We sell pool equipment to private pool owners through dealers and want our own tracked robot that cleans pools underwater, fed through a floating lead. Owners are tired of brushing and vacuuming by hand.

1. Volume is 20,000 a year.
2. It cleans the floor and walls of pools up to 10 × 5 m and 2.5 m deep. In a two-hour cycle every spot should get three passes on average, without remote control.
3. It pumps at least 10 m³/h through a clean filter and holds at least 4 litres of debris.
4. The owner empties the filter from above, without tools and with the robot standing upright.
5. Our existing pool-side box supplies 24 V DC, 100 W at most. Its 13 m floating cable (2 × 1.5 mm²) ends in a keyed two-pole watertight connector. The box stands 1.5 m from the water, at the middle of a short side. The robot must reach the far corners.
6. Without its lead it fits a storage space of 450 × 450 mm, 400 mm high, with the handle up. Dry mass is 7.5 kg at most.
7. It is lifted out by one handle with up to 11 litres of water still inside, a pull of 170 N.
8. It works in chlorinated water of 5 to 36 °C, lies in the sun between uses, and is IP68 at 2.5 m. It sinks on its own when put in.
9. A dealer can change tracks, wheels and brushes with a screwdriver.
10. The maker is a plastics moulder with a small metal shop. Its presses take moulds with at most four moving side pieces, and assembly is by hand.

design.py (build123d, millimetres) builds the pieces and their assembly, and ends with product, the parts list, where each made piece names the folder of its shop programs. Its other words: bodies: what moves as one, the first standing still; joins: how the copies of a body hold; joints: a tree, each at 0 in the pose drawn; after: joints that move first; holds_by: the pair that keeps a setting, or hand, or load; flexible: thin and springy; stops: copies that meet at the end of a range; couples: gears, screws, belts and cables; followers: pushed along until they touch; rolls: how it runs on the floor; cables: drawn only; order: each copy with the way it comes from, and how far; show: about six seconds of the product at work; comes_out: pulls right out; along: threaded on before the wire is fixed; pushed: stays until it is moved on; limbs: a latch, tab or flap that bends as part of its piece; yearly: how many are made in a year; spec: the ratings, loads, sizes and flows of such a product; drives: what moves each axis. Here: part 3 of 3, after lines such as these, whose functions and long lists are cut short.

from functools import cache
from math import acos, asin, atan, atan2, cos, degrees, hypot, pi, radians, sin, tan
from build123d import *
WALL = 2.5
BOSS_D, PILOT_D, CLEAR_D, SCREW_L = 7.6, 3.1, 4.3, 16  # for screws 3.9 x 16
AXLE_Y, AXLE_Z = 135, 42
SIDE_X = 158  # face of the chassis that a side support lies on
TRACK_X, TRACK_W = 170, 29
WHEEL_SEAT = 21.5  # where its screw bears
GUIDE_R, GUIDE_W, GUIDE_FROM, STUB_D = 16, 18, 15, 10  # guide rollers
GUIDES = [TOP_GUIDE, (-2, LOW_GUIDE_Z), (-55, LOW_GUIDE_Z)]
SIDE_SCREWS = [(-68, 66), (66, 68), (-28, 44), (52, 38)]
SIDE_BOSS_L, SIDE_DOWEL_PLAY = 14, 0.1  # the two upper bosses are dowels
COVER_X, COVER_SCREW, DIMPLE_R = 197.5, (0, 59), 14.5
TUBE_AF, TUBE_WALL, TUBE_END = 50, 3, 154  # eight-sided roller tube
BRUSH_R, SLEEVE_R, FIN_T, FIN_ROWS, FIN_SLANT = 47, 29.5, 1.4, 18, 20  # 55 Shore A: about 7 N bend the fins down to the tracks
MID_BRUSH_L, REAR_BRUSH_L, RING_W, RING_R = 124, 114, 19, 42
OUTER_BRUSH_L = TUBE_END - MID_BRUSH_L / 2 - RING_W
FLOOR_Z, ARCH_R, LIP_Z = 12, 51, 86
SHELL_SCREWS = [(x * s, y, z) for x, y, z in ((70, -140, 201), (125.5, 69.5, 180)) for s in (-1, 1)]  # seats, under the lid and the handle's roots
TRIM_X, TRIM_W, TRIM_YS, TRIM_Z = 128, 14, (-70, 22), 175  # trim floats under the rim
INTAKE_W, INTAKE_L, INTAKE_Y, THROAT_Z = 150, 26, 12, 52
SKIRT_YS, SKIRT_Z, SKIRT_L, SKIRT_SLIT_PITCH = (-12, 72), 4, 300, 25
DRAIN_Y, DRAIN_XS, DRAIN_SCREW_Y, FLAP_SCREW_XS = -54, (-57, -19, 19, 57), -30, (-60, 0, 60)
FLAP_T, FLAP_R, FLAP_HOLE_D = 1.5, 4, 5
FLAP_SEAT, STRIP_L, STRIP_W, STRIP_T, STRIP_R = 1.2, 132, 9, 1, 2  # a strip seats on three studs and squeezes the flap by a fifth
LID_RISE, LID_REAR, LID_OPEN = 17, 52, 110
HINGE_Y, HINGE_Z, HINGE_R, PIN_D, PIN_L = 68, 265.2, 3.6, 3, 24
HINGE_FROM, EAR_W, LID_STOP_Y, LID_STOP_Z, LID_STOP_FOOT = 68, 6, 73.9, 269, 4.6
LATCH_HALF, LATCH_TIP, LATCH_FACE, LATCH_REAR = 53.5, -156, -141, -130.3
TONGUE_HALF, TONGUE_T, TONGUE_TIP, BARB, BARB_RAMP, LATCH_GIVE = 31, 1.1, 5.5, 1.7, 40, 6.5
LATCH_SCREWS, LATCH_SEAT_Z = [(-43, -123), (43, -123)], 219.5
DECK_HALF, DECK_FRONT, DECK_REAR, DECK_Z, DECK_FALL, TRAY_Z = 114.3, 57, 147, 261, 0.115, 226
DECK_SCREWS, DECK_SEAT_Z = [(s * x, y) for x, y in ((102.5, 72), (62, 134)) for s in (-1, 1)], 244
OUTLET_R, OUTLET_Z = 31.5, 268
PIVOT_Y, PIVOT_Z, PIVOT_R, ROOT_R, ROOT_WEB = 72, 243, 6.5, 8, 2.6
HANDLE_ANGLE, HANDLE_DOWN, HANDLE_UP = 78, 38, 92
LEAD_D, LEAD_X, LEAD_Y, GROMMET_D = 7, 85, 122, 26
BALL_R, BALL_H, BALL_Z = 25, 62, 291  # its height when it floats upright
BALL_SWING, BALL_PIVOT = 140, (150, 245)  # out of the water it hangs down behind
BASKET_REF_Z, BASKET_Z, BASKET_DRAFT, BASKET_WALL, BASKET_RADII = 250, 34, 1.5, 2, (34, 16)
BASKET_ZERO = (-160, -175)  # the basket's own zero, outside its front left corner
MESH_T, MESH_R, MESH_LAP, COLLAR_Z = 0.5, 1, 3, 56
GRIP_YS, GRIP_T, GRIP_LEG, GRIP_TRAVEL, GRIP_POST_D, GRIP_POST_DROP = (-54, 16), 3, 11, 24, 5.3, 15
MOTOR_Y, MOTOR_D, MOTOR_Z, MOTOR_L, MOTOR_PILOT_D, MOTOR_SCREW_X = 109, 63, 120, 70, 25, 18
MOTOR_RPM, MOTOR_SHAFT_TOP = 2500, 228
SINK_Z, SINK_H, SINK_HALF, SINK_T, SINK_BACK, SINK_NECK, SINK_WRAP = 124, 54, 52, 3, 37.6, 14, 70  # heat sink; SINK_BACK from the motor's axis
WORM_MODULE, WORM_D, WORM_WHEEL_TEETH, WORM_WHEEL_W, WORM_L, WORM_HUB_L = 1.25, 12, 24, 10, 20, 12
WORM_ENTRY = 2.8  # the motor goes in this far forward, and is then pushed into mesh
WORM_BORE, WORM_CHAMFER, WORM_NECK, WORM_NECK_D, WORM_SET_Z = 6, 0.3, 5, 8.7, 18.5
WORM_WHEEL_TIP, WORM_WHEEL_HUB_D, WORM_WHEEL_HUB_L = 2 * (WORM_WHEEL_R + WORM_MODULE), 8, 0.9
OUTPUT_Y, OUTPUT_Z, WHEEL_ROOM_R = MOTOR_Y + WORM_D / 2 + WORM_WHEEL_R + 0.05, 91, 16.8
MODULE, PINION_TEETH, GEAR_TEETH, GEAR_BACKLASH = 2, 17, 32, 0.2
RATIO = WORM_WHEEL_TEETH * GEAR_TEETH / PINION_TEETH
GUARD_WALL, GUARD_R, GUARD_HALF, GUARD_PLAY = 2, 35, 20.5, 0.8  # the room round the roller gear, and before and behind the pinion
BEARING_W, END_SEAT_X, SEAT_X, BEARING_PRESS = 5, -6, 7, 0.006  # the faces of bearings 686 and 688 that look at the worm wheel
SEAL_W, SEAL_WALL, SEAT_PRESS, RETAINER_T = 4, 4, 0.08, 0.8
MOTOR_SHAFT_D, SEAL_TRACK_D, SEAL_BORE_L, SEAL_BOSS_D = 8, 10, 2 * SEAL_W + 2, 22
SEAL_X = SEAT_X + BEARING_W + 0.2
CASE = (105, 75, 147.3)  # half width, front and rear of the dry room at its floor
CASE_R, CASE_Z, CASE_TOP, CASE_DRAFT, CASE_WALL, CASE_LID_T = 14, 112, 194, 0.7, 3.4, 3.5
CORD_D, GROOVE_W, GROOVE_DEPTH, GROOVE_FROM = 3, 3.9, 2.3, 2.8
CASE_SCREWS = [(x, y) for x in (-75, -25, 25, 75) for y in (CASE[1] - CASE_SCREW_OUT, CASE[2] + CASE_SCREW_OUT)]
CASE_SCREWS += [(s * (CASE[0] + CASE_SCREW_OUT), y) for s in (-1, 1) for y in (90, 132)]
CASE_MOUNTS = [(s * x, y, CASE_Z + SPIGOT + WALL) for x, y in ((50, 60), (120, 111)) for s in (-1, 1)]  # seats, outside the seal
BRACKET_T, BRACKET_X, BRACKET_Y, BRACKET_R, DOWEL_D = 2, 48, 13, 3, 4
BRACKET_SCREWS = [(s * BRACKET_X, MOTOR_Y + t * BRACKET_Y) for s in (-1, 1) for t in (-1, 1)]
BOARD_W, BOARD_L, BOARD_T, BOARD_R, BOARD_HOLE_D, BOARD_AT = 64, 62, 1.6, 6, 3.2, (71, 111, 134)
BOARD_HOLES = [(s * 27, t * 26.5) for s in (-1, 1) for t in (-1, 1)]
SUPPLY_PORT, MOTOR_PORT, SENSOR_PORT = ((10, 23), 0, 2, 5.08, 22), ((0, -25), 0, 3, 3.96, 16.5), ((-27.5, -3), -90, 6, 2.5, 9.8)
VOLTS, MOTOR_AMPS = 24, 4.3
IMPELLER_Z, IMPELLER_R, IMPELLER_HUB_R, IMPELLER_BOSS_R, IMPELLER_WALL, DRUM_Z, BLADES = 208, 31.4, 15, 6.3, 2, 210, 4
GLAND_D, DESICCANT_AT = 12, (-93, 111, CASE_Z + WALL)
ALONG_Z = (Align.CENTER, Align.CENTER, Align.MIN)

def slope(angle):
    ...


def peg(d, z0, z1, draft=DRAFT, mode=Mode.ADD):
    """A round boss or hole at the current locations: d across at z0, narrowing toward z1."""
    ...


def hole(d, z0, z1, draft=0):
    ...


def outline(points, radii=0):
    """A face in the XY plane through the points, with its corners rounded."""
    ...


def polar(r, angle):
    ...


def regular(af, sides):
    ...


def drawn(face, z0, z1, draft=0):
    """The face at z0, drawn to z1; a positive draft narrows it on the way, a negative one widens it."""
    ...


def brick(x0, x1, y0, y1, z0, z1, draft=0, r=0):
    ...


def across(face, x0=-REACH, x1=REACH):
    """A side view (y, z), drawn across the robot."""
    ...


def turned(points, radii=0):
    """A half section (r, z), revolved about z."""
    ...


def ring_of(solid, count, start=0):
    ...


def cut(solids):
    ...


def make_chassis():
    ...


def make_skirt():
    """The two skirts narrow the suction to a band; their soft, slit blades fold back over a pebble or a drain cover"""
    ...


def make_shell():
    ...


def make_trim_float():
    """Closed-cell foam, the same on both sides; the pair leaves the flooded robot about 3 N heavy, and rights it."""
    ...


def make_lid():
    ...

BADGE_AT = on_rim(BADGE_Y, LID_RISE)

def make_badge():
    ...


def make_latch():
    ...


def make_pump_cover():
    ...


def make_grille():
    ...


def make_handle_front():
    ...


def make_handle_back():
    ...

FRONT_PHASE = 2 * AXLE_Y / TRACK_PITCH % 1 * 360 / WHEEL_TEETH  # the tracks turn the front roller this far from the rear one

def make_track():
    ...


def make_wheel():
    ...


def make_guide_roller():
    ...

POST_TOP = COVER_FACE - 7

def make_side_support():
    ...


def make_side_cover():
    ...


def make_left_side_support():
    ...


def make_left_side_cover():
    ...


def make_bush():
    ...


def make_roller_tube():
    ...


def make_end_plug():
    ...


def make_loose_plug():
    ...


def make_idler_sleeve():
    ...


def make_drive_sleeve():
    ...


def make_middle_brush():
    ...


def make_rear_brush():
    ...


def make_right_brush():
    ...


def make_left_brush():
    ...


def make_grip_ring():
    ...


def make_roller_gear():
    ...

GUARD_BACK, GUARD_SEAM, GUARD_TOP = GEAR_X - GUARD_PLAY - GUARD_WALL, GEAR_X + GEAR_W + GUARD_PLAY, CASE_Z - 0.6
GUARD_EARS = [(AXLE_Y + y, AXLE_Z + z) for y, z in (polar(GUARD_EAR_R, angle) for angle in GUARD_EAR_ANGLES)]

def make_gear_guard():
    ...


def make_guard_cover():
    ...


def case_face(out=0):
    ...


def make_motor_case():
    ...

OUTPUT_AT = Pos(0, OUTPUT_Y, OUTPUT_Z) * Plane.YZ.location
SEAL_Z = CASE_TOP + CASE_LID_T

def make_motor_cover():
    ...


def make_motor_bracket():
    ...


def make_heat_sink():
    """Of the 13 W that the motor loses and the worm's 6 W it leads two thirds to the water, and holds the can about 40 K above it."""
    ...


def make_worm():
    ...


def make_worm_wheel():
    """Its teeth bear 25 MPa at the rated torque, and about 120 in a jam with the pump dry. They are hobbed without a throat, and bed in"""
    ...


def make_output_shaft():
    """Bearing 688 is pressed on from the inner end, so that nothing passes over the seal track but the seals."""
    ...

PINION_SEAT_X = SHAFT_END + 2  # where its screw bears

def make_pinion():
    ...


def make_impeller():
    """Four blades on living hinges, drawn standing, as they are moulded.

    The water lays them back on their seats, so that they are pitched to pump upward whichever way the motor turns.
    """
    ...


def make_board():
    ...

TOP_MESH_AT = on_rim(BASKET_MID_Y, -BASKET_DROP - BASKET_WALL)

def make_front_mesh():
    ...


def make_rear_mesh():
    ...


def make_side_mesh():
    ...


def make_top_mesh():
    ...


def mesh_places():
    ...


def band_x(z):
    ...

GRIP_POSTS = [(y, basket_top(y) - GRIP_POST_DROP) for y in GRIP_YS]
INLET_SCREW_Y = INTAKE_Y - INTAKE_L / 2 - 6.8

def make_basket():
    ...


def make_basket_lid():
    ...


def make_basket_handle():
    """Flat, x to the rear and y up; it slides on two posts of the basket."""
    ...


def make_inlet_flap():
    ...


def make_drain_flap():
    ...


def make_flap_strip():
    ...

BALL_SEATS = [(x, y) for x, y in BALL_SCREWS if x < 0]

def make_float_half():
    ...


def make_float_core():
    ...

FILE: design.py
# ---------------------------------------------------------------- bought parts
def make_screw(d, length, head_d, head_h, point=0.0):
    """Pan head screw; its shank points to -z."""
    tip = [(0, -length), (0.1 * d, -length), (d / 2, point - length)] if point else [(0, -length), (d / 2, -length)]
    with BuildPart() as screw:
        add(turned([*tip, (d / 2, 0), (head_d / 2, 0), (head_d / 2, head_h * 0.55), (head_d / 3, head_h), (0, head_h)]))
        cut([brick(-a, a, -b, b, head_h * 0.5, head_h) for a, b in ((d / 2, d / 10), (d / 10, d / 2))])
    return screw.part


def make_ring(bore, outside, width):
    """Washer, or one ring of a bearing."""
    with BuildPart() as ring:
        peg(outside, 0, width, 0)
        hole(bore, 0, width)
    return ring.part


def make_grooved_pin():
    """The grooves' raised lips, 3.2 across, are left out"""
    with BuildPart() as pin:
        peg(PIN_D, 0, PIN_L, 0)
        cut(ring_of(brick(PIN_D / 2 - 0.3, PIN_D, -0.15, 0.15, PIN_L / 3, 2 * PIN_L / 3), 3))
    return pin.part


def make_retainer(shaft):
    """Drawn as fitted, with its eight teeth bent back and biting; free, they stand 0.4 over the bore."""
    r = shaft / 2 + SEAL_WALL
    with BuildPart() as ring:
        add(turned([(r - 3, 0), (r - 0.8, 0), (r, RETAINER_T - 0.3), (r, RETAINER_T), (r - 0.9, 0.3), (r - 3, 0.3)]))
        cut(ring_of(brick(r - 1.8, r + 1, -1.2, 1.2, -1, 2), 8))
    return ring.part


def make_gap_filler():
    """As it is squeezed between the heat sink and the case's drafted wall."""
    def wall(z):
        return CASE[2] + (z - CASE_Z - WALL) * slope(CASE_DRAFT)
    low, top, back = SINK_Z, SINK_Z + SINK_H, MOTOR_Y + SINK_BACK
    with BuildPart() as filler:
        add(across(outline([(back, low), (wall(low), low), (wall(top), top), (back, top)]), 2 - SINK_HALF, SINK_HALF - 2))
    return filler.part


def make_set_screw():
    with BuildPart() as screw:
        peg(4, 0, -5, 0)
        cut(drawn(regular(2, 6), -2, 0))
    return screw.part


def make_lip_seal(shaft):
    """Its rubber rim is 0.2 over size; the lip faces the water."""
    section = [(SEAL_WALL + 0.1, 0), (SEAL_WALL + 0.1, SEAL_W), (3, SEAL_W), (3, 1), (1.4, 1), (1, 3.6), (0.3, 3.6), (-0.15, 2.8), (0.4, 1.6), (0.4, 0)]
    with BuildPart() as seal:
        add(turned([(shaft / 2 + r, z) for r, z in section]))
    return seal.part


def make_cover_seal():
    """O-ring 176 x 3 as it lies in its groove."""
    path = case_face(GROOVE_FROM + GROOVE_W / 2).outer_wire()
    with BuildPart() as seal:
        add(Solid.sweep(Face(Wire.make_circle(CORD_D / 2, Plane(path @ 0, z_dir=path % 0))), path))
    return seal.part


LEAD_OUT_X, LEAD_OUT_Z = MOTOR_D / 2 + 3, MOTOR_L - 11  # where the motor's leads leave their grommet
PHASE_YS, SENSOR_LEAD_Y = (-6, -3.5, -1), 4


def make_motor_stator():
    """Can with windings, sensor board, lead grommet and two bearings 608; z = 0 is its flange face."""
    r, spigot = MOTOR_D / 2, MOTOR_PILOT_D / 2
    with BuildPart() as stator:
        add(turned([(4.05, -2), (spigot, -2), (spigot, 0), (r - 1, 0), (r, 1), (r, MOTOR_L - 1.5), (r - 1.5, MOTOR_L), (spigot, MOTOR_L), (spigot, MOTOR_L + 3.5), (4.05, MOTOR_L + 3.5),
                    (4.05, 57), (16.5, 57), (16.5, 11), (4.05, 11)]))
        add(brick(r - 3, LEAD_OUT_X, -8.5, 8.5, LEAD_OUT_Z - 3.5, LEAD_OUT_Z + 3.5))
        with Locations((-MOTOR_SCREW_X, 0), (MOTOR_SCREW_X, 0)):
            hole(4, -1, 7)
    return stator.part


def make_motor_rotor():
    """Magnet drum and the stainless shaft, with a flat at each end; a chamfer and a ramp lead the seals over the upper one."""
    low, top, flat = OUTPUT_Z - WORM_L / 2 - MOTOR_Z, MOTOR_SHAFT_TOP - MOTOR_Z, IMPELLER_Z - MOTOR_Z
    collar, r = low + WORM_L + WORM_HUB_L, MOTOR_SHAFT_D / 2
    with BuildPart() as rotor:
        add(turned([(0, low), (2.99, low), (2.99, collar), (r, collar), (r, 12), (16, 12), (16, 56), (r, 56), (r, top - 1), (r - 0.4, top), (0, top)]))
        cut([brick(2.5, 5, -5, 5, low - 1, collar), across(outline([(3, top + 1), (3, flat), (5, flat - 4), (5, top + 1)]), -5, 5).rotate(Axis.Z, -90)])
        hole(4, top - 9, top + 1)
    return rotor.part


def poles(port):
    """Places of a connector's pins on the board."""
    (x, y), angle, count, pitch, _ = port
    return [(x + dx, y + dy) for dx, dy in (polar((k - (count - 1) / 2) * pitch, angle) for k in range(count))]


def make_connector(port, depth):
    """A keyed header with its plug in, along x."""
    _, _, count, pitch, height = port
    half = count * pitch / 2
    with BuildPart() as connector:
        add(brick(-half - 1, half + 1, -depth / 2, depth / 2, 0, height * 0.6))
        add(brick(-half, half, 0.8 - depth / 2, depth / 2 - 0.8, 0, height))
        add(brick(-pitch / 2, pitch / 2, 0, depth / 2 + 0.8, height * 0.4, height * 0.9))
    return connector.part


def make_gland():
    with BuildPart() as gland:
        peg(GLAND_D, -8, 5.5, 0)
        add(drawn(regular(15, 6), 0, 3.5))
        add(turned([(0, 5.5), (8.3, 5.5), (8.3, 15.5), (6.5, 17.5), (0, 17.5)]))
        # The saddle that takes the pull on the lead, with its two screws
        add(brick(-11, 11, -5, 5, 17.5, 24, r=2))
        with Locations([Plane((s * 7.5, 5, 20.8), z_dir=(0, 1, 0)) for s in (-1, 1)]):
            peg(5.5, 0, 2, 0)
        hole(LEAD_D, -9, 25)
    return gland.part


def make_gland_nut():
    with BuildPart() as nut:
        add(drawn(regular(17, 6), 0, 4))
        hole(GLAND_D, 0, 4)
    return nut.part


def make_grommet():
    r = GROMMET_D / 2
    with BuildPart() as grommet:
        add(turned([(LEAD_D / 2, 1.5), (r + 2, 1.5), (r + 2, 0), (r, 0), (r, -WALL), (r + 1, -WALL), (r, -WALL - 1.5), (LEAD_D / 2, -WALL - 1.5)]))
    return grommet.part


def make_plug():
    """Keyed two-pole plug with its sleeve and ribbed hand nut; the lead enters at z = 0."""
    with BuildPart() as plug:
        add(turned([(0, 0), (5.5, 0), (7.5, 24), (11.2, 24), (11.2, 44), (6.5, 44), (6.5, 56), (5, 56), (5, 64), (0, 64)]))
        add(ring_of(brick(10.5, 12, -1, 1, 25, 43), 12))
        cut(brick(4, 6, -1, 1, 56, 65))
        with Locations((0, -2.2), (0, 2.2)):
            hole(1.6, 56, 65)
    return plug.part


def make_desiccant():
    with BuildPart() as sachet:
        Box(16, 44, 30, align=ALONG_Z)
        fillet(sachet.edges(), 5)
    return sachet.part


# ---------------------------------------------------------------- places
HOME = Pos(Z=BRUSH_R - AXLE_Z)


def at(x=0, y=0, z=0):
    return HOME * Pos(x, y, z)


def point(x, y, z):
    return list(at(x, y, z).position)


def facing(x, y, z, way=(0, 0, 1)):
    return HOME * Plane((x, y, z), z_dir=way).location


def on_side(side, x, y=0, z=0):
    """A place on the left (-1) or right (1), with z outward and y up."""
    return at(side * x, y, z) * Rot(Z=90 - 90 * side) * Plane.YZ.location

def on_axle(y, x=0, side=1):
    """A place on the front or the rear roller."""
    axle = at(0, y, AXLE_Z)
    return axle * Rot(X=FRONT_PHASE if y < 0 else 0) * axle.inverse() * on_side(side, x, y, AXLE_Z)


def on_port(port):
    return at(*BOARD_AT) * Pos(*port[0], BOARD_T) * Rot(Z=port[1])


SIDES, DOWN = (-1, 1), (0, 0, -1)
HUBS = [(side, y) for y in (-AXLE_Y, AXLE_Y) for side in SIDES]
FAST_HUBS, LOOSE_HUBS = HUBS[::3], HUBS[1:3]  # front left and rear right; front right and rear left
ROLLERS = [(side, y, z) for side in SIDES for y, z in GUIDES]
HANDLE_AT = at(0, PIVOT_Y, PIVOT_Z) * Rot(X=HANDLE_ANGLE)
ROTOR_AT = at(0, MOTOR_Y, 0) * Rot(Z=90)
BALL_AT = at(LEAD_X, *BALL_PIVOT) * Rot(X=-BALL_SWING) * Pos(0, LEAD_Y - BALL_PIVOT[0], BALL_Z - BALL_PIVOT[1]) * Rot(Z=-35) * Rot(X=90)
GRIP_AT = {1: at(band_x(0) + 0.1, 0, 0) * Rot(Y=BASKET_DRAFT) * Plane.YZ.location, -1: at(-band_x(0) - 0.1 - GRIP_T, 0, 0) * Rot(Y=-BASKET_DRAFT) * Plane.YZ.location}
GRIP_SEATS = [(side, band_x(z) + GRIP_T + 0.5, y, z) for side in SIDES for y, z in GRIP_POSTS]
SHAFT_AT = HOME * OUTPUT_AT
OUTPUT_SEAL_AT, MOTOR_SEAL_AT = SHAFT_AT * Pos(Z=SEAL_X), at(0, MOTOR_Y, SEAL_Z)
GROUND = AXLE_Z - BRUSH_R
PLUG_AT = (70, 268, GROUND + 12)

if __name__ == "__main__":
    screw, small_screw, short_screw = make_screw(3.9, SCREW_L, 7.4, 3.2, 3.1), make_screw(2.9, 9.5, 5.5, 2.4, 2.3), make_screw(2.9, 6.5, 5.5, 2.4, 2.3)
    m4_screw, washer, pin = make_screw(4, 8, 8, 3.1), make_ring(3.2, 7, 0.5), make_grooved_pin()
    track, wheel, bush, guide, tube, end_plug = make_track(), make_wheel(), make_bush(), make_guide_roller(), make_roller_tube(), make_end_plug()
    loose_plug, rear_brush, grip_ring, side_mesh, skirt = make_loose_plug(), make_rear_brush(), make_grip_ring(), make_side_mesh(), make_skirt()
    basket_handle, float_half, trim_float, strip = make_basket_handle(), make_float_half(), make_trim_float(), make_flap_strip()
    output_seal, motor_seal = make_lip_seal(SEAL_TRACK_D), make_lip_seal(MOTOR_SHAFT_D)
    assembly = Compound(children=[
        HOME * make_chassis(),  # Chassis-1
        HOME * make_shell(),  # Top shell-1
        *[at(*seat) * screw for seat in SHELL_SCREWS],  # Shell screw
        *[at(side * TRIM_X) * trim_float for side in SIDES],  # Trim float
        *[at(0, y, FLOOR_Z) * skirt for y in SKIRT_YS],  # Skirt
        at(z=FLOOR_Z - FLAP_T) * make_drain_flap(),  # Drain flap-1
        *[at(0, y, z) * strip for y, z in ((DRAIN_SCREW_Y, FLOOR_Z - FLAP_SEAT - STRIP_T), (INLET_SCREW_Y, COLLAR_Z + FLAP_SEAT))],  # Flap strip
        *[facing(x, DRAIN_SCREW_Y, FLOOR_Z - FLAP_SEAT - STRIP_T, DOWN) * small_screw for x in FLAP_SCREW_XS],  # Drain flap screw
        HOME * make_pump_cover(),  # Pump cover-1
        *[at(x, y, DECK_SEAT_Z) * screw for x, y in DECK_SCREWS],  # Pump cover screw
        at(0, MOTOR_Y, OUTLET_Z) * make_grille(),  # Outlet grille-1
        HANDLE_AT * make_handle_front(),  # Handle front-1
        HANDLE_AT * Rot(Y=180) * make_handle_back(),  # Handle back-1
        HOME * make_lid(),  # Lid-1
        *[on_side(side, HINGE_FROM, HINGE_Y, HINGE_Z) * pin for side in SIDES],  # Hinge pin
        HOME * make_latch(),  # Latch-1
        *[facing(x, y, LATCH_SEAT_Z - 2, DOWN) * small_screw for x, y in LATCH_SCREWS],  # Latch screw
        HOME * BADGE_AT * make_badge(),  # Badge-1
        on_side(-1, SIDE_X) * make_left_side_support(),  # Left side support-1
        on_side(1, SIDE_X) * make_side_support(),  # Right side support-1
        *[on_side(side, SIDE_X + SIDE_BOSS_L + WALL, y, z) * screw for side in SIDES for y, z in SIDE_SCREWS],  # Support screw
        on_side(-1, SIDE_X) * make_left_side_cover(),  # Left side cover-1
        on_side(1, SIDE_X) * make_side_cover(),  # Right side cover-1
        *[on_side(side, SIDE_X + POST_TOP + WALL, *COVER_SCREW) * screw for side in SIDES],  # Side cover screw
        *[on_side(side, SIDE_X, y, AXLE_Z) * bush for side, y in HUBS],  # Bush
        *[on_side(side, SIDE_X + GUIDE_FROM + GUIDE_W / 2 + 0.3, y, z) * guide for side, y, z in ROLLERS],  # Guide roller
        *[on_side(1, x) * track for x in (-TRACK_X - TRACK_W, TRACK_X)],  # Track
        *[on_axle(y, TRACK_X, side) * wheel for side, y in HUBS],  # Wheel
        *[on_axle(y, TRACK_X + WHEEL_SEAT, side) * screw for side, y in HUBS],  # Wheel screw
        *[on_axle(y) * tube for y in (-AXLE_Y, AXLE_Y)],  # Roller tube
        *[on_axle(y, TUBE_END, side) * end_plug for side, y in FAST_HUBS],  # End plug
        *[on_axle(y, TUBE_END, side) * loose_plug for side, y in LOOSE_HUBS],  # Loose plug
        on_axle(-AXLE_Y, TUBE_END, 1) * make_idler_sleeve(),  # Idler sleeve-1
        on_axle(AXLE_Y, TUBE_END, -1) * make_drive_sleeve(),  # Drive sleeve-1
        on_axle(-AXLE_Y) * make_middle_brush(),  # Black brush-1
        *[on_axle(AXLE_Y, side * (TUBE_END - REAR_BRUSH_L / 2)) * rear_brush for side in SIDES],  # Rear brush
        on_axle(-AXLE_Y, OUTER_BRUSH_L / 2 - TUBE_END) * make_left_brush(),  # Left brush-1
        on_axle(-AXLE_Y, TUBE_END - OUTER_BRUSH_L / 2) * make_right_brush(),  # Right brush-1
        *[on_axle(-AXLE_Y, side * (MID_BRUSH_L + RING_W) / 2) * grip_ring for side in SIDES],  # Grip ring
        on_axle(AXLE_Y) * make_roller_gear(),  # Roller gear-1
        on_side(1, 0) * make_gear_guard(),  # Gear guard-1
        on_side(1, 0) * make_guard_cover(),  # Guard cover-1
        *[on_side(1, GUARD_SEAM + GUARD_WALL, y, z) * small_screw for y, z in GUARD_EARS],  # Guard screw
        HOME * make_motor_case(),  # Motor case-1
        *[at(*seat) * screw for seat in CASE_MOUNTS],  # Block screw
        HOME * make_motor_cover(),  # Motor cover-1
        at(z=CASE_TOP - GROOVE_DEPTH + CORD_D / 2) * make_cover_seal(),  # Cover O-ring-1
        *[at(x, y, SEAL_Z) * screw for x, y in CASE_SCREWS],  # Motor cover screw
        at(0, MOTOR_Y, MOTOR_Z - BRACKET_T) * make_motor_bracket(),  # Motor bracket-1
        *[at(x, y, MOTOR_Z) * small_screw for x, y in BRACKET_SCREWS],  # Bracket screw
        at(0, MOTOR_Y, MOTOR_Z) * make_motor_stator(),  # Motor stator-1
        ROTOR_AT * Pos(Z=MOTOR_Z) * make_motor_rotor(),  # Motor rotor-1
        at(0, MOTOR_Y, SINK_Z) * make_heat_sink(),  # Heat sink-1
        HOME * make_gap_filler(),  # Gap filler-1
        *[facing(side * MOTOR_SCREW_X, MOTOR_Y, MOTOR_Z - BRACKET_T, DOWN) * m4_screw for side in SIDES],  # Motor screw
        ROTOR_AT * Pos(Z=OUTPUT_Z) * make_worm(),  # Worm-1
        facing(0, MOTOR_Y + 7.5, OUTPUT_Z + WORM_SET_Z, (0, 1, 0)) * make_set_screw(),  # Worm set screw-1
        SHAFT_AT * make_output_shaft(),  # Output shaft-1
        SHAFT_AT * make_worm_wheel(),  # Worm wheel-1
        SHAFT_AT * make_pinion(),  # Pinion-1
        SHAFT_AT * Pos(Z=PINION_SEAT_X) * make_screw(3, 8, 5.6, 2.4),  # Pinion screw-1
        SHAFT_AT * Pos(Z=SEAT_X) * make_ring(8, 10.6, BEARING_W),  # Output bearing inner-1
        SHAFT_AT * Pos(Z=SEAT_X) * make_ring(10.7, 16, BEARING_W),  # Output bearing outer-1
        SHAFT_AT * Pos(Z=END_SEAT_X - BEARING_W) * make_ring(6, 8.2, BEARING_W),  # End bearing inner-1
        SHAFT_AT * Pos(Z=END_SEAT_X - BEARING_W) * make_ring(8.3, 13, BEARING_W),  # End bearing outer-1
        *[OUTPUT_SEAL_AT * Pos(Z=k * SEAL_W) * output_seal for k in (0, 1)],  # Output seal
        OUTPUT_SEAL_AT * Pos(Z=2 * SEAL_W) * make_retainer(SEAL_TRACK_D),  # Output seal retainer-1
        *[MOTOR_SEAL_AT * Pos(Z=k * SEAL_W) * motor_seal for k in (0, 1)],  # Lip seal
        MOTOR_SEAL_AT * Pos(Z=2 * SEAL_W) * make_retainer(MOTOR_SHAFT_D),  # Seal retainer-1
        ROTOR_AT * make_impeller(),  # Impeller-1
        at(0, MOTOR_Y, MOTOR_SHAFT_TOP + WALL) * m4_screw,  # Impeller screw-1
        at(*BOARD_AT) * make_board(),  # Control board-1
        on_port(SUPPLY_PORT) * make_connector(SUPPLY_PORT, 8.6),  # Supply connector-1
        on_port(MOTOR_PORT) * make_connector(MOTOR_PORT, 8.5),  # Motor connector-1
        on_port(SENSOR_PORT) * make_connector(SENSOR_PORT, 5.8),  # Sensor connector-1
        *[at(*BOARD_AT) * Pos(x, y, BOARD_T) * small_screw for x, y in BOARD_HOLES],  # Board screw
        at(*DESICCANT_AT) * make_desiccant(),  # Desiccant-1
        at(LEAD_X, LEAD_Y, SEAL_Z) * make_gland(),  # Cable gland-1
        at(LEAD_X, LEAD_Y, CASE_TOP - 4) * make_gland_nut(),  # Gland nut-1
        at(LEAD_X, LEAD_Y, TRAY_Z) * make_grommet(),  # Grommet-1
        at(*BASKET_ZERO) * make_basket(),  # Basket-1
        HOME * mesh_places()[0] * make_front_mesh(),  # Front mesh-1
        HOME * mesh_places()[1] * make_rear_mesh(),  # Rear mesh-1
        *[HOME * place * side_mesh for place in mesh_places()[2:]],  # Side mesh
        HOME * make_basket_lid(),  # Basket lid-1
        HOME * TOP_MESH_AT * make_top_mesh(),  # Top mesh-1
        at(z=COLLAR_Z) * make_inlet_flap(),  # Inlet flap-1
        *[at(x, INLET_SCREW_Y, COLLAR_Z + FLAP_SEAT + STRIP_T) * small_screw for x in FLAP_SCREW_XS],  # Inlet flap screw
        *[GRIP_AT[side] * basket_handle for side in SIDES],  # Basket handle
        *[on_side(*seat) * washer for seat in GRIP_SEATS],  # Handle washer
        *[on_side(*seat) * Pos(Z=0.5) * short_screw for seat in GRIP_SEATS],  # Basket handle screw
        *[BALL_AT * Rot(Y=turn) * float_half for turn in (0, 180)],  # Float half
        *[BALL_AT * Rot(Y=turn) * Pos(x, y, 2) * small_screw for turn in (0, 180) for x, y in BALL_SEATS],  # Float screw
        BALL_AT * make_float_core(),  # Float core-1
        facing(*PLUG_AT, (-1, 0, 0)) * make_plug(),  # Lead plug-1
    ])


def copies(name, *numbers):
    return [f"{name}-{n}" for n in numbers]


def made(folder, material, finish, **more):
    return {"folder": folder, "material": material, "finish": finish, **more}


def tapped(d, pitch, start, end, male=False):
    return {"male": male, "d": d, "pitch": pitch, "from": start, "to": end}


GREY, BLACK, BLUE, PALE, WHITE = "#3b3f44 plastic", "#17181b plastic", "#0aa3e4 plastic", "#d6d6d2 plastic", "white plastic"
MOTOR = "brushless DC motor 63 x 70, 24 V 4.3 A, 0.32 N m at 2700 rpm, with three Hall sensors and a thermistor, double stainless shaft"
SCREW, SMALL_SCREW = ({"bought": f"TAPPING {size}", "material": "stainless steel 316", "finish": "stainless steel"} for size in ("3.9x16", "2.9x9.5"))
X_AXIS, Z_AXIS = [1, 0, 0], [0, 0, 1]
UP, UNDER, LEFT, RIGHT = [0, 0, 1], [0, 0, -1], [-1, 0, 0], [1, 0, 0]
SIDE_NAMES = {-1: "left", 1: "right"}
GUIDE_NAMES = [f"{SIDE_NAMES[side]} {name} guide" for side in SIDES for name in ("top", "middle", "front")]
WHEEL_JOINTS = ["front roller", "right front wheel", "left rear wheel", "rear roller"]  # that each wheel turns with
BALL_WAY = [0, sin(radians(BALL_SWING)), cos(radians(BALL_SWING))]


def hinge(name, place, axis=X_AXIS, **more):
    return {"name": name, "type": "hinge", "on": "frame", "moves": name, "at": point(*place), "axis": axis, **more}


def put(what, way=None, travel=40, **more):
    step = {"put": [what] if isinstance(what, str) else what, **more}
    return {**step, "from": way, "travel": travel} if way else step


def on_ball(along):
    return ["float", list((BALL_AT * Pos(Y=along)).position), BALL_WAY]


def on_board(x, y, z):
    return point(BOARD_AT[0] + x, BOARD_AT[1] + y, BOARD_AT[2] + BOARD_T + z)


def supply_core(side, pole):
    """From the gland, a loop of 160 mm over the board lets its plug be reached while the cover is held up."""
    def by(x, y, z, way):
        return ["frame", point(LEAD_X + x, LEAD_Y + y, CASE_TOP + z + side * 1.3), way]
    return [["frame", point(LEAD_X, LEAD_Y - side * 1.3, CASE_TOP - 8), UNDER], by(0, -14, -21, [0, -1, 0]), by(-18, -33, -19, LEFT), by(-36, -10, -14, [0, 1, 0]), by(-20, 12, -14, RIGHT),
            ["frame", on_board(*pole, SUPPLY_PORT[-1]), UNDER]]


def motor_lead(port, pole, y):
    return [["frame", on_board(*pole, port[-1]), UP], ["frame", point(LEAD_OUT_X, MOTOR_Y + y, MOTOR_Z + LEAD_OUT_Z), LEFT]]


def side_steps(side):
    """One side's running gear, once both rollers hang under the chassis."""
    k, way, name = (side + 1) // 2, [side, 0, 0], SIDE_NAMES[side].capitalize()
    return [
        {"group": f"{name} support", "steps": [put(f"{name} side support-1"), put(copies("Bush", 1 + k, 3 + k), [-side, 0, 0], 20)]},
        put(f"@{name} support", way, 50), put(copies("Support screw", *range(1 + 4 * k, 5 + 4 * k)), way),
        put(copies("Guide roller", *range(1 + 3 * k, 4 + 3 * k)), way),
        put(copies("Wheel", 1 + k, 3 + k), way), put(copies("Wheel screw", 1 + k, 3 + k), way),
        put(f"Track-{1 + k}", in_place="wound"),  # an endless belt, stretched by 1% over the wheels' teeth
        put(f"{name} side cover-1", way), put(f"Side cover screw-{1 + k}", way),
    ]


product = {
    "name": "Tracked underwater pool cleaning robot",
    "yearly": 20000,
    "pieces": {
        "Chassis": made("chassis", "ASA", GREY),
        "Top shell": made("top_shell", "ASA", BLUE),
        "Lid": made("lid", "PC", "#2a2f38 smoked clear"),
        "Latch": made("latch", "acetal (POM)", BLACK),
        "Badge": made("badge", "ASA", PALE),
        "Pump cover": made("pump_cover", "ASA", BLACK),
        "Outlet grille": made("outlet_grille", "ASA", BLACK),
        "Handle front": made("handle_front", "ASA", GREY),
        "Handle back": made("handle_back", "ASA", GREY),
        "Left side support": made("left_side_support", "ASA", BLACK),
        "Right side support": made("right_side_support", "ASA", BLACK),
        "Left side cover": made("left_side_cover", "ASA", GREY),
        "Right side cover": made("right_side_cover", "ASA", GREY),
        "Bush": made("bush", "acetal (POM)", WHITE),
        "Guide roller": made("guide_roller", "acetal (POM)", WHITE),
        "Track": made("track", "TPU", "black rubber"),
        "Wheel": made("wheel", "ASA", PALE),
        "Roller tube": made("roller_tube", "PVC", GREY),
        "End plug": made("end_plug", "PP-GF30", BLACK),
        "Loose plug": made("loose_plug", "PP-GF30", BLACK),
        "Drive sleeve": made("drive_sleeve", "acetal (POM)", BLACK),
        "Idler sleeve": made("idler_sleeve", "acetal (POM)", BLACK),
        "Skirt": made("skirt", "TPE", "black rubber"),
        "Black brush": made("black_brush", "TPE", "black rubber"),
        "Rear brush": made("rear_brush", "TPE", "black rubber"),
        "Left brush": made("left_brush", "TPE", PALE),
        "Right brush": made("right_brush", "TPE", PALE),
        "Grip ring": made("grip_ring", "foam", "#9a9a98 plastic"),
        "Trim float": made("trim_float", "foam", WHITE),
        "Roller gear": made("roller_gear", "acetal (POM)", WHITE),
        "Pinion": made("pinion", "PBT-GF30", WHITE),
        "Gear guard": made("gear_guard", "ASA", BLACK),
        "Guard cover": made("guard_cover", "ASA", BLACK),
        "Worm wheel": made("worm_wheel", "phosphor bronze", "bronze"),
        "Worm": made("worm", "stainless steel 420", "stainless steel"),
        "Output shaft": made("output_shaft", "stainless steel 316", "stainless steel"),
        "Motor case": made("motor_case", "PP-GF30", BLACK),
        "Motor cover": made("motor_cover", "PP-GF30", BLACK),
        "Motor bracket": made("motor_bracket", "stainless steel 304", "stainless steel"),
        "Heat sink": made("heat_sink", "aluminium 6063-T6", "aluminium"),
        "Impeller": made("impeller", "PP", BLACK),
        "Control board": made("control_board", "FR4", "green"),
        "Basket": made("basket", "PP", BLACK),
        "Basket lid": made("basket_lid", "PP", BLACK),
        "Basket handle": made("basket_handle", "acetal (POM)", BLACK),
        "Front mesh": made("front_mesh", "fabric", PALE),  # the meshes are woven polyester, drawn without their pores
        "Rear mesh": made("rear_mesh", "fabric", PALE),
        "Side mesh": made("side_mesh", "fabric", PALE),
        "Top mesh": made("top_mesh", "fabric", PALE),
        "Inlet flap": made("inlet_flap", "rubber EPDM", "black rubber"),
        "Drain flap": made("drain_flap", "rubber EPDM", "black rubber"),
        "Flap strip": made("flap_strip", "stainless steel 316", "stainless steel"),
        "Float half": made("float_half", "PP", "#1668dc plastic"),
        "Float core": made("float_core", "foam", WHITE),
        "Motor stator": {"bought": MOTOR, "material": "steel", "finish": "zinc steel", "grams": 640, "threads": [tapped(4, 0.7, [s * MOTOR_SCREW_X, 0, 0], [s * MOTOR_SCREW_X, 0, 7]) for s in SIDES]},
        "Motor rotor": {"bought": MOTOR, "material": "stainless steel 316", "finish": "stainless steel", "grams": 290, "threads": [tapped(4, 0.7, [0, 0, MOTOR_SHAFT_TOP - MOTOR_Z], [0, 0, MOTOR_SHAFT_TOP - MOTOR_Z - 9])]},
        "Output bearing inner": {"bought": "BEARING 688"},
        "Output bearing outer": {"bought": "BEARING 688"},
        "End bearing inner": {"bought": "BEARING 686"},
        "End bearing outer": {"bought": "BEARING 686"},
        "Lip seal": {"bought": "radial shaft seal 8 x 16 x 4, NBR, stainless spring, greased", "material": "rubber NBR", "finish": "black rubber", "grams": 1},
        "Output seal": {"bought": "radial shaft seal 10 x 18 x 4, NBR, stainless spring, greased", "material": "rubber NBR", "finish": "black rubber", "grams": 1.2},
        "Output seal retainer": {"bought": "self-locking toothed retaining ring for an 18 bore, 0.3 thick", "material": "stainless steel 316", "finish": "stainless steel", "flexible": True},
        "Seal retainer": {"bought": "self-locking toothed retaining ring for a 16 bore, 0.3 thick", "material": "stainless steel 316", "finish": "stainless steel", "flexible": True},
        "Gap filler": {"bought": "thermal gap filler, silicone-free putty, 2 W/mK", "material": "rubber", "finish": "#c9a0b4 plastic", "grams": 16},
        "Cover O-ring": {"bought": "O-ring 176 x 3 EPDM", "material": "rubber EPDM", "finish": "black rubber", "grams": 5},
        "Cable gland": {"bought": "cable gland M12 x 1.5, IP68, with sealing ring and two-screw strain relief, for cable of 4 to 8", "material": "PA6", "finish": BLACK, "grams": 9, "threads": [tapped(GLAND_D, 1.5, [0, 0, 0], [0, 0, -8], True)]},
        "Gland nut": {"bought": "gland lock nut M12 x 1.5", "material": "PA6", "finish": BLACK, "grams": 1, "threads": [tapped(GLAND_D, 1.5, [0, 0, 0], [0, 0, 4])]},
        "Grommet": {"bought": "split grommet for a 26 hole and a 7 cable, EPDM", "material": "rubber EPDM", "finish": "black rubber", "grams": 4},
        "Lead plug": {"bought": "keyed 2-pole plug IP68, 36 V 8 A, with sleeve and hand nut, on the floating lead", "material": "PA6", "finish": BLACK, "grams": 25},
        "Supply connector": {"bought": "keyed 2-pole header and screw plug, pitch 5.08, 12 A", "material": "PA6", "finish": "green plastic", "grams": 4},
        "Motor connector": {"bought": "keyed 3-pole header and crimp plug, pitch 3.96, 10 A", "material": "PA6", "finish": WHITE, "grams": 2},
        "Sensor connector": {"bought": "keyed 6-pole header and crimp plug, pitch 2.5, 3 A", "material": "PA6", "finish": WHITE, "grams": 1},
        "Desiccant": {"bought": "silica gel sachet 10 g", "material": "fabric", "finish": WHITE, "grams": 11},
        "Hinge pin": {"bought": f"centre-grooved pin {PIN_D} x {PIN_L}, ISO 8742", "material": "stainless steel 316", "finish": "stainless steel"},
        "Handle washer": {"bought": "ISO7089 M3", "material": "stainless steel 316", "finish": "stainless steel"},
        # These four kinds shake or reverse with the motor: they come with a nylon locking patch on the thread, which isn't drawn
        "Worm set screw": {**SCREW, "bought": "ISO4026 M4x5"},
        "Motor screw": {**SCREW, "bought": "ISO7045 M4x8"},
        "Impeller screw": {**SCREW, "bought": "ISO7045 M4x8"},
        "Pinion screw": {**SCREW, "bought": "ISO7045 M3x8"},
        "Basket handle screw": {**SCREW, "bought": "TAPPING 2.9x6.5"},
        **{f"{name} screw": SCREW for name in ("Shell", "Pump cover", "Support", "Side cover", "Wheel", "Block", "Motor cover")},
        **{f"{name} screw": SMALL_SCREW for name in ("Drain flap", "Inlet flap", "Latch", "Bracket", "Board", "Float", "Guard")},
    },
    "bodies": {
        "frame": ["Chassis-1"],
        "rear roller": ["Roller tube-2", "Roller gear-1", *copies("Rear brush", 1, 2), "Drive sleeve-1", "End plug-2", "Wheel-4", "Wheel screw-4"],
        "left rear wheel": ["Loose plug-2", "Wheel-3", "Wheel screw-3"],
        "front roller": ["Roller tube-1", "Black brush-1", "Left brush-1", "Right brush-1", *copies("Grip ring", 1, 2), "Idler sleeve-1", "End plug-1", "Wheel-1", "Wheel screw-1"],
        "right front wheel": ["Loose plug-1", "Wheel-2", "Wheel screw-2"],
        "output shaft": ["Output shaft-1", "Worm wheel-1", "Pinion-1", "Pinion screw-1", "Output bearing inner-1", "End bearing inner-1"],
        "impeller": ["Motor rotor-1", "Worm-1", "Worm set screw-1", "Impeller-1", "Impeller screw-1"],
        **{name: [f"Guide roller-{k + 1}"] for k, name in enumerate(GUIDE_NAMES)},
        "lid": ["Lid-1", "Latch-1", "Badge-1", *copies("Latch screw", 1, 2)],
        "handle": ["Handle front-1", "Handle back-1"],
        "basket": ["Basket-1", "Basket lid-1", "Front mesh-1", "Rear mesh-1", "Top mesh-1", "Inlet flap-1", "Flap strip-2", *copies("Side mesh", 1, 2), *copies("Inlet flap screw", 1, 2, 3),
                   *copies("Handle washer", 1, 2, 3, 4), *copies("Basket handle screw", 1, 2, 3, 4)],
        "left basket handle": ["Basket handle-1"],
        "right basket handle": ["Basket handle-2"],
        "float": ["Float core-1", *copies("Float half", 1, 2), *copies("Float screw", 1, 2, 3, 4)],
    },
    "joins": [
        *([mesh, "Basket-1", "overmould"] for mesh in ("Front mesh-1", "Rear mesh-1", "Side mesh-1", "Side mesh-2")),
        ["Top mesh-1", "Basket lid-1", "overmould"], ["Outlet grille-1", "Pump cover-1", "snap"],
        ["Basket lid-1", "Basket-1", "snap"],
        ["Handle front-1", "Handle back-1", "weld"],  # ultrasonic; the ridge that melts into the seam is left out
        ["Badge-1", "Lid-1", "glue"], ["Desiccant-1", "Motor case-1", "rests"],
        ["Heat sink-1", "Motor stator-1", "glue"],  # heat-conducting epoxy
        ["Gap filler-1", "Heat sink-1", "glue"],  # it clings by its own tack
        *([block, "Top shell-1", "press"] for block in copies("Trim float", 1, 2)),
        *([pin, "Pump cover-1", "press"] for pin in copies("Hinge pin", 1, 2)),
        *([skirt, "Chassis-1", "snap"] for skirt in copies("Skirt", 1, 2)),
        *([f"Bush-{k + 1}", f"{SIDE_NAMES[side].capitalize()} side support-1", "press"] for k, (side, _) in enumerate(HUBS)),
        *([part, "Motor case-1", "press"] for part in ("Output bearing outer-1", "End bearing outer-1", "Output seal-1", "Output seal-2", "Output seal retainer-1")),
        *([part, "Motor cover-1", "press"] for part in ("Lip seal-1", "Lip seal-2", "Seal retainer-1")),
        ["Output bearing inner-1", "Output shaft-1", "press"],
        *([f"{name} connector-1", "Control board-1", "solder"] for name in ("Supply", "Motor", "Sensor")),
    ],
    "joints": [
        hinge("rear roller", (0, AXLE_Y, AXLE_Z)),
        hinge("front roller", (0, -AXLE_Y, AXLE_Z)),
        hinge("left rear wheel", (-SIDE_X, AXLE_Y, AXLE_Z)),
        hinge("right front wheel", (SIDE_X, -AXLE_Y, AXLE_Z)),
        hinge("output shaft", (0, OUTPUT_Y, OUTPUT_Z)),
        hinge("impeller", (0, MOTOR_Y, MOTOR_Z), Z_AXIS),
        *(hinge(name, (side * (SIDE_X + GUIDE_FROM + GUIDE_W / 2), y, z)) for name, (side, y, z) in zip(GUIDE_NAMES, ROLLERS)),
        hinge("handle", (0, PIVOT_Y, PIVOT_Z), range=[HANDLE_DOWN - HANDLE_ANGLE, HANDLE_UP - HANDLE_ANGLE], holds_by="posed"),
        hinge("lid", (0, HINGE_Y, HINGE_Z), LEFT, range=[0, LID_OPEN], holds_by="hand", after={"latch": LATCH_GIVE, "handle": HANDLE_DOWN - HANDLE_ANGLE}),
        {"name": "basket", "type": "slide", "on": "frame", "moves": "basket", "at": point(0, INTAKE_Y, BASKET_Z), "axis": Z_AXIS, "range": [0, 240], "comes_out": True, "holds_by": "hand",
         "after": {"latch": LATCH_GIVE, "handle": HANDLE_DOWN - HANDLE_ANGLE, "lid": LID_OPEN}},
        *({"name": f"{name} basket handle", "type": "slide", "on": "basket", "moves": f"{name} basket handle", "at": point(side * band_x(GRIP_POSTS[0][1]), *GRIP_POSTS[0]),
           "axis": [side * sin(radians(BASKET_DRAFT)), 0, cos(radians(BASKET_DRAFT))], "range": [0, GRIP_TRAVEL], "holds_by": "hand",
           "after": {"latch": LATCH_GIVE, "handle": HANDLE_DOWN - HANDLE_ANGLE, "lid": LID_OPEN}} for side, name in SIDE_NAMES.items()),
        hinge("float", (LEAD_X, *BALL_PIVOT), slack=True),  # no pin: it swings as the lead that it is clamped on bends
    ],
    "stops": [
        {"joint": "lid", "at": LID_OPEN, "between": ["Lid-1", "Pump cover-1"]},
        {"joint": "handle", "at": HANDLE_DOWN - HANDLE_ANGLE, "between": ["Handle back-1", "Top shell-1"]},
        {"joint": "handle", "at": HANDLE_UP - HANDLE_ANGLE, "between": ["Handle front-1", "Top shell-1"]},
    ],
    "limbs": [
        {"name": "latch", "of": "Latch-1", "box": [[-TONGUE_HALF - 0.5, LATCH_FACE - 1, 195], [TONGUE_HALF + 0.5, LATCH_FACE + 4, 221]], "at": point(0, LATCH_FACE + TONGUE_T / 2, 221), "axis": LEFT, "range": [0, LATCH_GIVE]},
        {"name": "inlet flap", "of": "Inlet flap-1", "box": [[-90, INLET_SCREW_Y + 5, -1], [90, 40, 3]], "at": point(0, INLET_SCREW_Y + 5, COLLAR_Z + FLAP_T), "axis": X_AXIS, "range": [0, 60]},
        {"name": "drain flap", "of": "Drain flap-1", "box": [[-90, -80, -1], [90, DRAIN_SCREW_Y - 5, 3]], "at": point(0, DRAIN_SCREW_Y - 5, FLOOR_Z - FLAP_T), "axis": X_AXIS, "range": [0, 15]},
    ],
    "couples": [
        {"follows": "output shaft", "drive": "rear roller", "ratio": -GEAR_TEETH / PINION_TEETH, "between": ["Pinion-1", "Roller gear-1"]},
        {"follows": "impeller", "drive": "output shaft", "ratio": WORM_WHEEL_TEETH, "between": ["Worm-1", "Worm wheel-1"]},
        {"follows": "front roller", "drive": "left rear wheel", "between": ["Wheel-1", "Wheel-3"], "belt": "Track-1"},
        {"follows": "right front wheel", "drive": "rear roller", "between": ["Wheel-2", "Wheel-4"], "belt": "Track-2"},
        *({"follows": name, "drive": WHEEL_JOINTS[wheel], "between": [f"Guide roller-{k + 1}", f"Wheel-{wheel + 1}"], "belt": f"Track-{1 + k // 3}"}
          for k, name in enumerate(GUIDE_NAMES) for wheel in [k // 3 + (0 if "front" in name else 2)]),
    ],
    # The controller steers by reversing: runs forward and back differ in heading by one such turn, so the robot zigzags across the pool
    "followers": [{"joint": "left rear wheel", "between": ["Loose plug-2", "Drive sleeve-1"], "pushed": True}],
    "rolls": {"along": [0, -1, 0], "wheels": [["rear roller", *copies("Rear brush", 1, 2)]], "driven_by": "rear roller"},
    # One motor does both jobs: of its 0.32 N m the pump takes 0.19, the seals 0.02, and 0.06 goes through the greased gears, which pass 55%; under water the tracks slip at half that.
    # The peak is what the board's limit of 4.1 A leaves while the pump works. With the pump dry a jam gets 7 N m, and the spur teeth bear 32 MPa, which they stand.
    "drives": [
        {"joint": "rear roller", "by": ["Motor stator-1", "Motor rotor-1"], "rated": 1.5, "peak": 2.4, "speed": MOTOR_RPM * 6 / RATIO},
    ],
    # Supply: one rail of 24 V DC, 3.6 A when running, from the pool-side box, which carries the switch and stop button.
    # It comes through 16 m of floating cable: the box's 13 m of 2 x 1.5 mm2 with the swivel, then the plug and the robot's own 3 m of 2 x 1 mm2, to the gland and J1.
    # Their 0.41 ohm leave 22.5 V, of which the motor needs 22. The board has a fuse of 5 A, and makes 5 V, 25 mA for controller and Hall sensors, and 3.3 V for the accelerometer.
    # Motor: three half bridges (35 A), through J2 and three wires of 0.75 mm2; its Hall sensors and thermistor through J3 and a six-core lead. There is no brake or fan.
    # On the board: the bridge's shunt, a supply divider, and the accelerometer, which tells floor from wall and feels a bump.
    # Commutation, ramps, cut-offs, reversing and timer are left to the controller's firmware, which is no part of this design
    # Half a metre of the robot's lead is drawn
    "cables": [
        {"d": LEAD_D, "finish": "#2f8fe0 plastic", "through": [
            ["frame", point(LEAD_X, LEAD_Y, CASE_TOP - 8), UP], ["frame", point(LEAD_X, LEAD_Y, TRAY_Z + 8), UP], ["frame", point(LEAD_X, LEAD_Y + 28, 262), [0, 1, 0]], on_ball(-BALL_H / 2), on_ball(BALL_H / 2),
            ["frame", point(LEAD_X + 15, 240, 110), UNDER], ["frame", point(LEAD_X + 45, 215, 8), [0.8, -0.3, -0.5]], ["frame", point(LEAD_X + 85, 240, GROUND + LEAD_D / 2), [0, 1, 0]], ["frame", point(*PLUG_AT), LEFT]]},
        *({"d": 2.4, "finish": colour, "through": supply_core(side, pole)} for side, pole, colour in zip(SIDES, poles(SUPPLY_PORT), ("blue plastic", "brown plastic"))),
        *({"d": 2.2, "finish": colour, "through": motor_lead(MOTOR_PORT, pole, y)} for pole, y, colour in zip(poles(MOTOR_PORT), PHASE_YS[::-1], ("yellow plastic", "red plastic", "black plastic"))),
        {"d": 3.5, "finish": "grey plastic", "through": motor_lead(SENSOR_PORT, SENSOR_PORT[0], SENSOR_LEAD_Y)},
    ],
    "order": [
        put("Chassis-1"), put("Drain flap-1", UNDER), put("Flap strip-1", UNDER), put(copies("Drain flap screw", 1, 2, 3), UNDER), put(copies("Skirt", 1, 2), UNDER, 20),

        {"group": "motor block", "steps": [
            put("Motor case-1"), put(["End bearing inner-1", "End bearing outer-1"], RIGHT), put("Worm wheel-1", path=[[WORM_WHEEL_HUB_L / 2, 0, 0], [0, 0, 125]]),
            {"group": "output shaft", "steps": [put("Output shaft-1"), put(["Output bearing inner-1", "Output bearing outer-1"], LEFT, 25)]},
            put("@output shaft", RIGHT), put("Output seal-1", RIGHT, 20), put("Output seal-2", RIGHT, 20), put("Output seal retainer-1", RIGHT, 20),
            put("Pinion-1", path=[[8.5, 0, 0], [0, 0, -40]]), put("Pinion screw-1", RIGHT, 12),
            {"group": "motor", "steps": [
                put(["Motor stator-1", "Motor rotor-1"]), put("Motor bracket-1", UNDER), put(copies("Motor screw", 1, 2), UNDER), put("Worm-1", UNDER), put("Worm set screw-1", [0, 1, 0], 10),
                put("Heat sink-1", [0, 1, 0]), put("Gap filler-1", [0, 1, 0])]},
            put("@motor", path=[[0, -WORM_ENTRY + 0.1, 0], [0, 0, 115]]), put(copies("Bracket screw", 1, 2, 3, 4), UP, 90),
            {"group": "board", "steps": [put("Control board-1"), put(["Supply connector-1", "Motor connector-1", "Sensor connector-1"], UP, 20)]},
            put("@board", UP, 70), put(copies("Board screw", 1, 2, 3, 4), UP, 70), put("Desiccant-1", UP, 90), put("Cover O-ring-1", UP),
            {"group": "cover", "steps": [put("Motor cover-1"), put("Lip seal-1", UP), put("Lip seal-2", UP), put("Seal retainer-1", UP), put("Cable gland-1", UP), put("Gland nut-1", UNDER)]},
            put("@cover", UP, 45), put(copies("Motor cover screw", *range(1, len(CASE_SCREWS) + 1)), UP)]},
        put("@motor block", UP, 150), put(copies("Block screw", 1, 2, 3, 4), UP, 110),
        {"group": "shell", "steps": [put("Top shell-1"), put(copies("Trim float", 1, 2), UNDER, 130)]},
        put("@shell", UP, 120), put(copies("Shell screw", 1, 2, 3, 4), UP, 100), put("Grommet-1", UP),
        {"group": "front roller", "steps": [
            put("Roller tube-1"), put("Black brush-1", RIGHT, 220), put("Grip ring-1", LEFT, 100), put("Grip ring-2", RIGHT, 100), put("Left brush-1", LEFT, 80), put("Right brush-1", RIGHT, 80),
            put("End plug-1", LEFT), put("Idler sleeve-1", RIGHT), put("Loose plug-1", RIGHT)]},
        {"group": "rear roller", "steps": [
            put("Roller tube-2"), put("Roller gear-1", RIGHT, 200), put("Gear guard-1", LEFT, 200), put("Guard cover-1", RIGHT, 130), put(copies("Guard screw", 1, 2, 3, 4), RIGHT),
            put("Rear brush-1", LEFT, 130), put("Rear brush-2", RIGHT, 130), put("End plug-2", RIGHT), put("Drive sleeve-1", LEFT), put("Loose plug-2", LEFT)]},
        put("@front roller", UNDER, 100), put("@rear roller", UNDER, 100),
        *side_steps(-1), *side_steps(1),
        {"group": "handle", "steps": [put("Handle back-1"), put("Handle front-1", [0, -sin(radians(HANDLE_ANGLE)), cos(radians(HANDLE_ANGLE))], 10)]},
        put("@handle", UP),
        put("Pump cover-1", path=[[0, 0, 52], [0, 120, 0]]), put(copies("Pump cover screw", 1, 2, 3, 4), UP),
        put("Impeller-1", UP, 60), put("Impeller screw-1", UP, 50), put("Outlet grille-1", UP, 30),
        {"group": "basket", "steps": [
            put(["Front mesh-1", "Rear mesh-1", "Side mesh-1", "Side mesh-2"]), put("Basket-1", UNDER, 240), put("Inlet flap-1", UP, 200), put("Flap strip-2", UP, 200), put(copies("Inlet flap screw", 1, 2, 3), UP, 200),
            *(step for k, way in enumerate((LEFT, RIGHT)) for step in (put(f"Basket handle-{k + 1}", way), put(copies("Handle washer", 2 * k + 1, 2 * k + 2), way), put(copies("Basket handle screw", 2 * k + 1, 2 * k + 2), way))),
            {"group": "basket lid", "steps": [put("Top mesh-1"), put("Basket lid-1", UP)]}, put("@basket lid", UP, 60)]},
        put("@basket", UP, 240),
        {"group": "lid", "steps": [put("Lid-1"), put("Badge-1", UP, 10), put("Latch-1", UNDER), put(copies("Latch screw", 1, 2), UNDER)]},
        put("@lid", UP, 70), put("Hinge pin-1", LEFT, PIN_L + 1), put("Hinge pin-2", RIGHT, PIN_L + 1),
        {"group": "float", "steps": [
            put("Float half-1"), put("Float core-1", list(-Plane(BALL_AT).z_dir)), put("Float half-2", list(-Plane(BALL_AT).z_dir)),
            put(copies("Float screw", 1, 2), list(Plane(BALL_AT).z_dir)), put(copies("Float screw", 3, 4), list(-Plane(BALL_AT).z_dir))]},
        put("@float", [0, 1, 0]), put("Lead plug-1", UP),
    ],
    "show": [
        {"move": {"float": BALL_SWING, "inlet flap": 50, "rear roller": 360}, "seconds": 1.6, "steady": True},
        {"move": {"rear roller": -120}, "seconds": 2.1, "steady": True},
        {"move": {"float": 0, "inlet flap": 0, "latch": LATCH_GIVE, "handle": HANDLE_DOWN - HANDLE_ANGLE}, "seconds": 0.6},
        {"move": {"lid": LID_OPEN}, "seconds": 0.9},
        {"move": {"left basket handle": GRIP_TRAVEL, "right basket handle": GRIP_TRAVEL}, "seconds": 0.3},
        {"move": {"basket": 130}, "seconds": 1},
    ],
    "spec": {
        "grams": 6500,
        "volts": VOLTS, "watts": 100, "ip": 68, "depth_m": 2.5, "rpm": MOTOR_RPM, "use": "outdoor, wet", "celsius": [5, 36],
        "loads": [{"on": "Handle back-1", "newtons": 170, "way": UP}],  # lifted out of the pool, still holding 11 litres
        "flows": [{"of": "water", "bar": 0.05, "in": point(0, INTAKE_Y, FLOOR_Z + 4), "out": point(24, MOTOR_Y, OUTLET_Z - 12), "open": {"inlet flap": 60}}],
    },
}
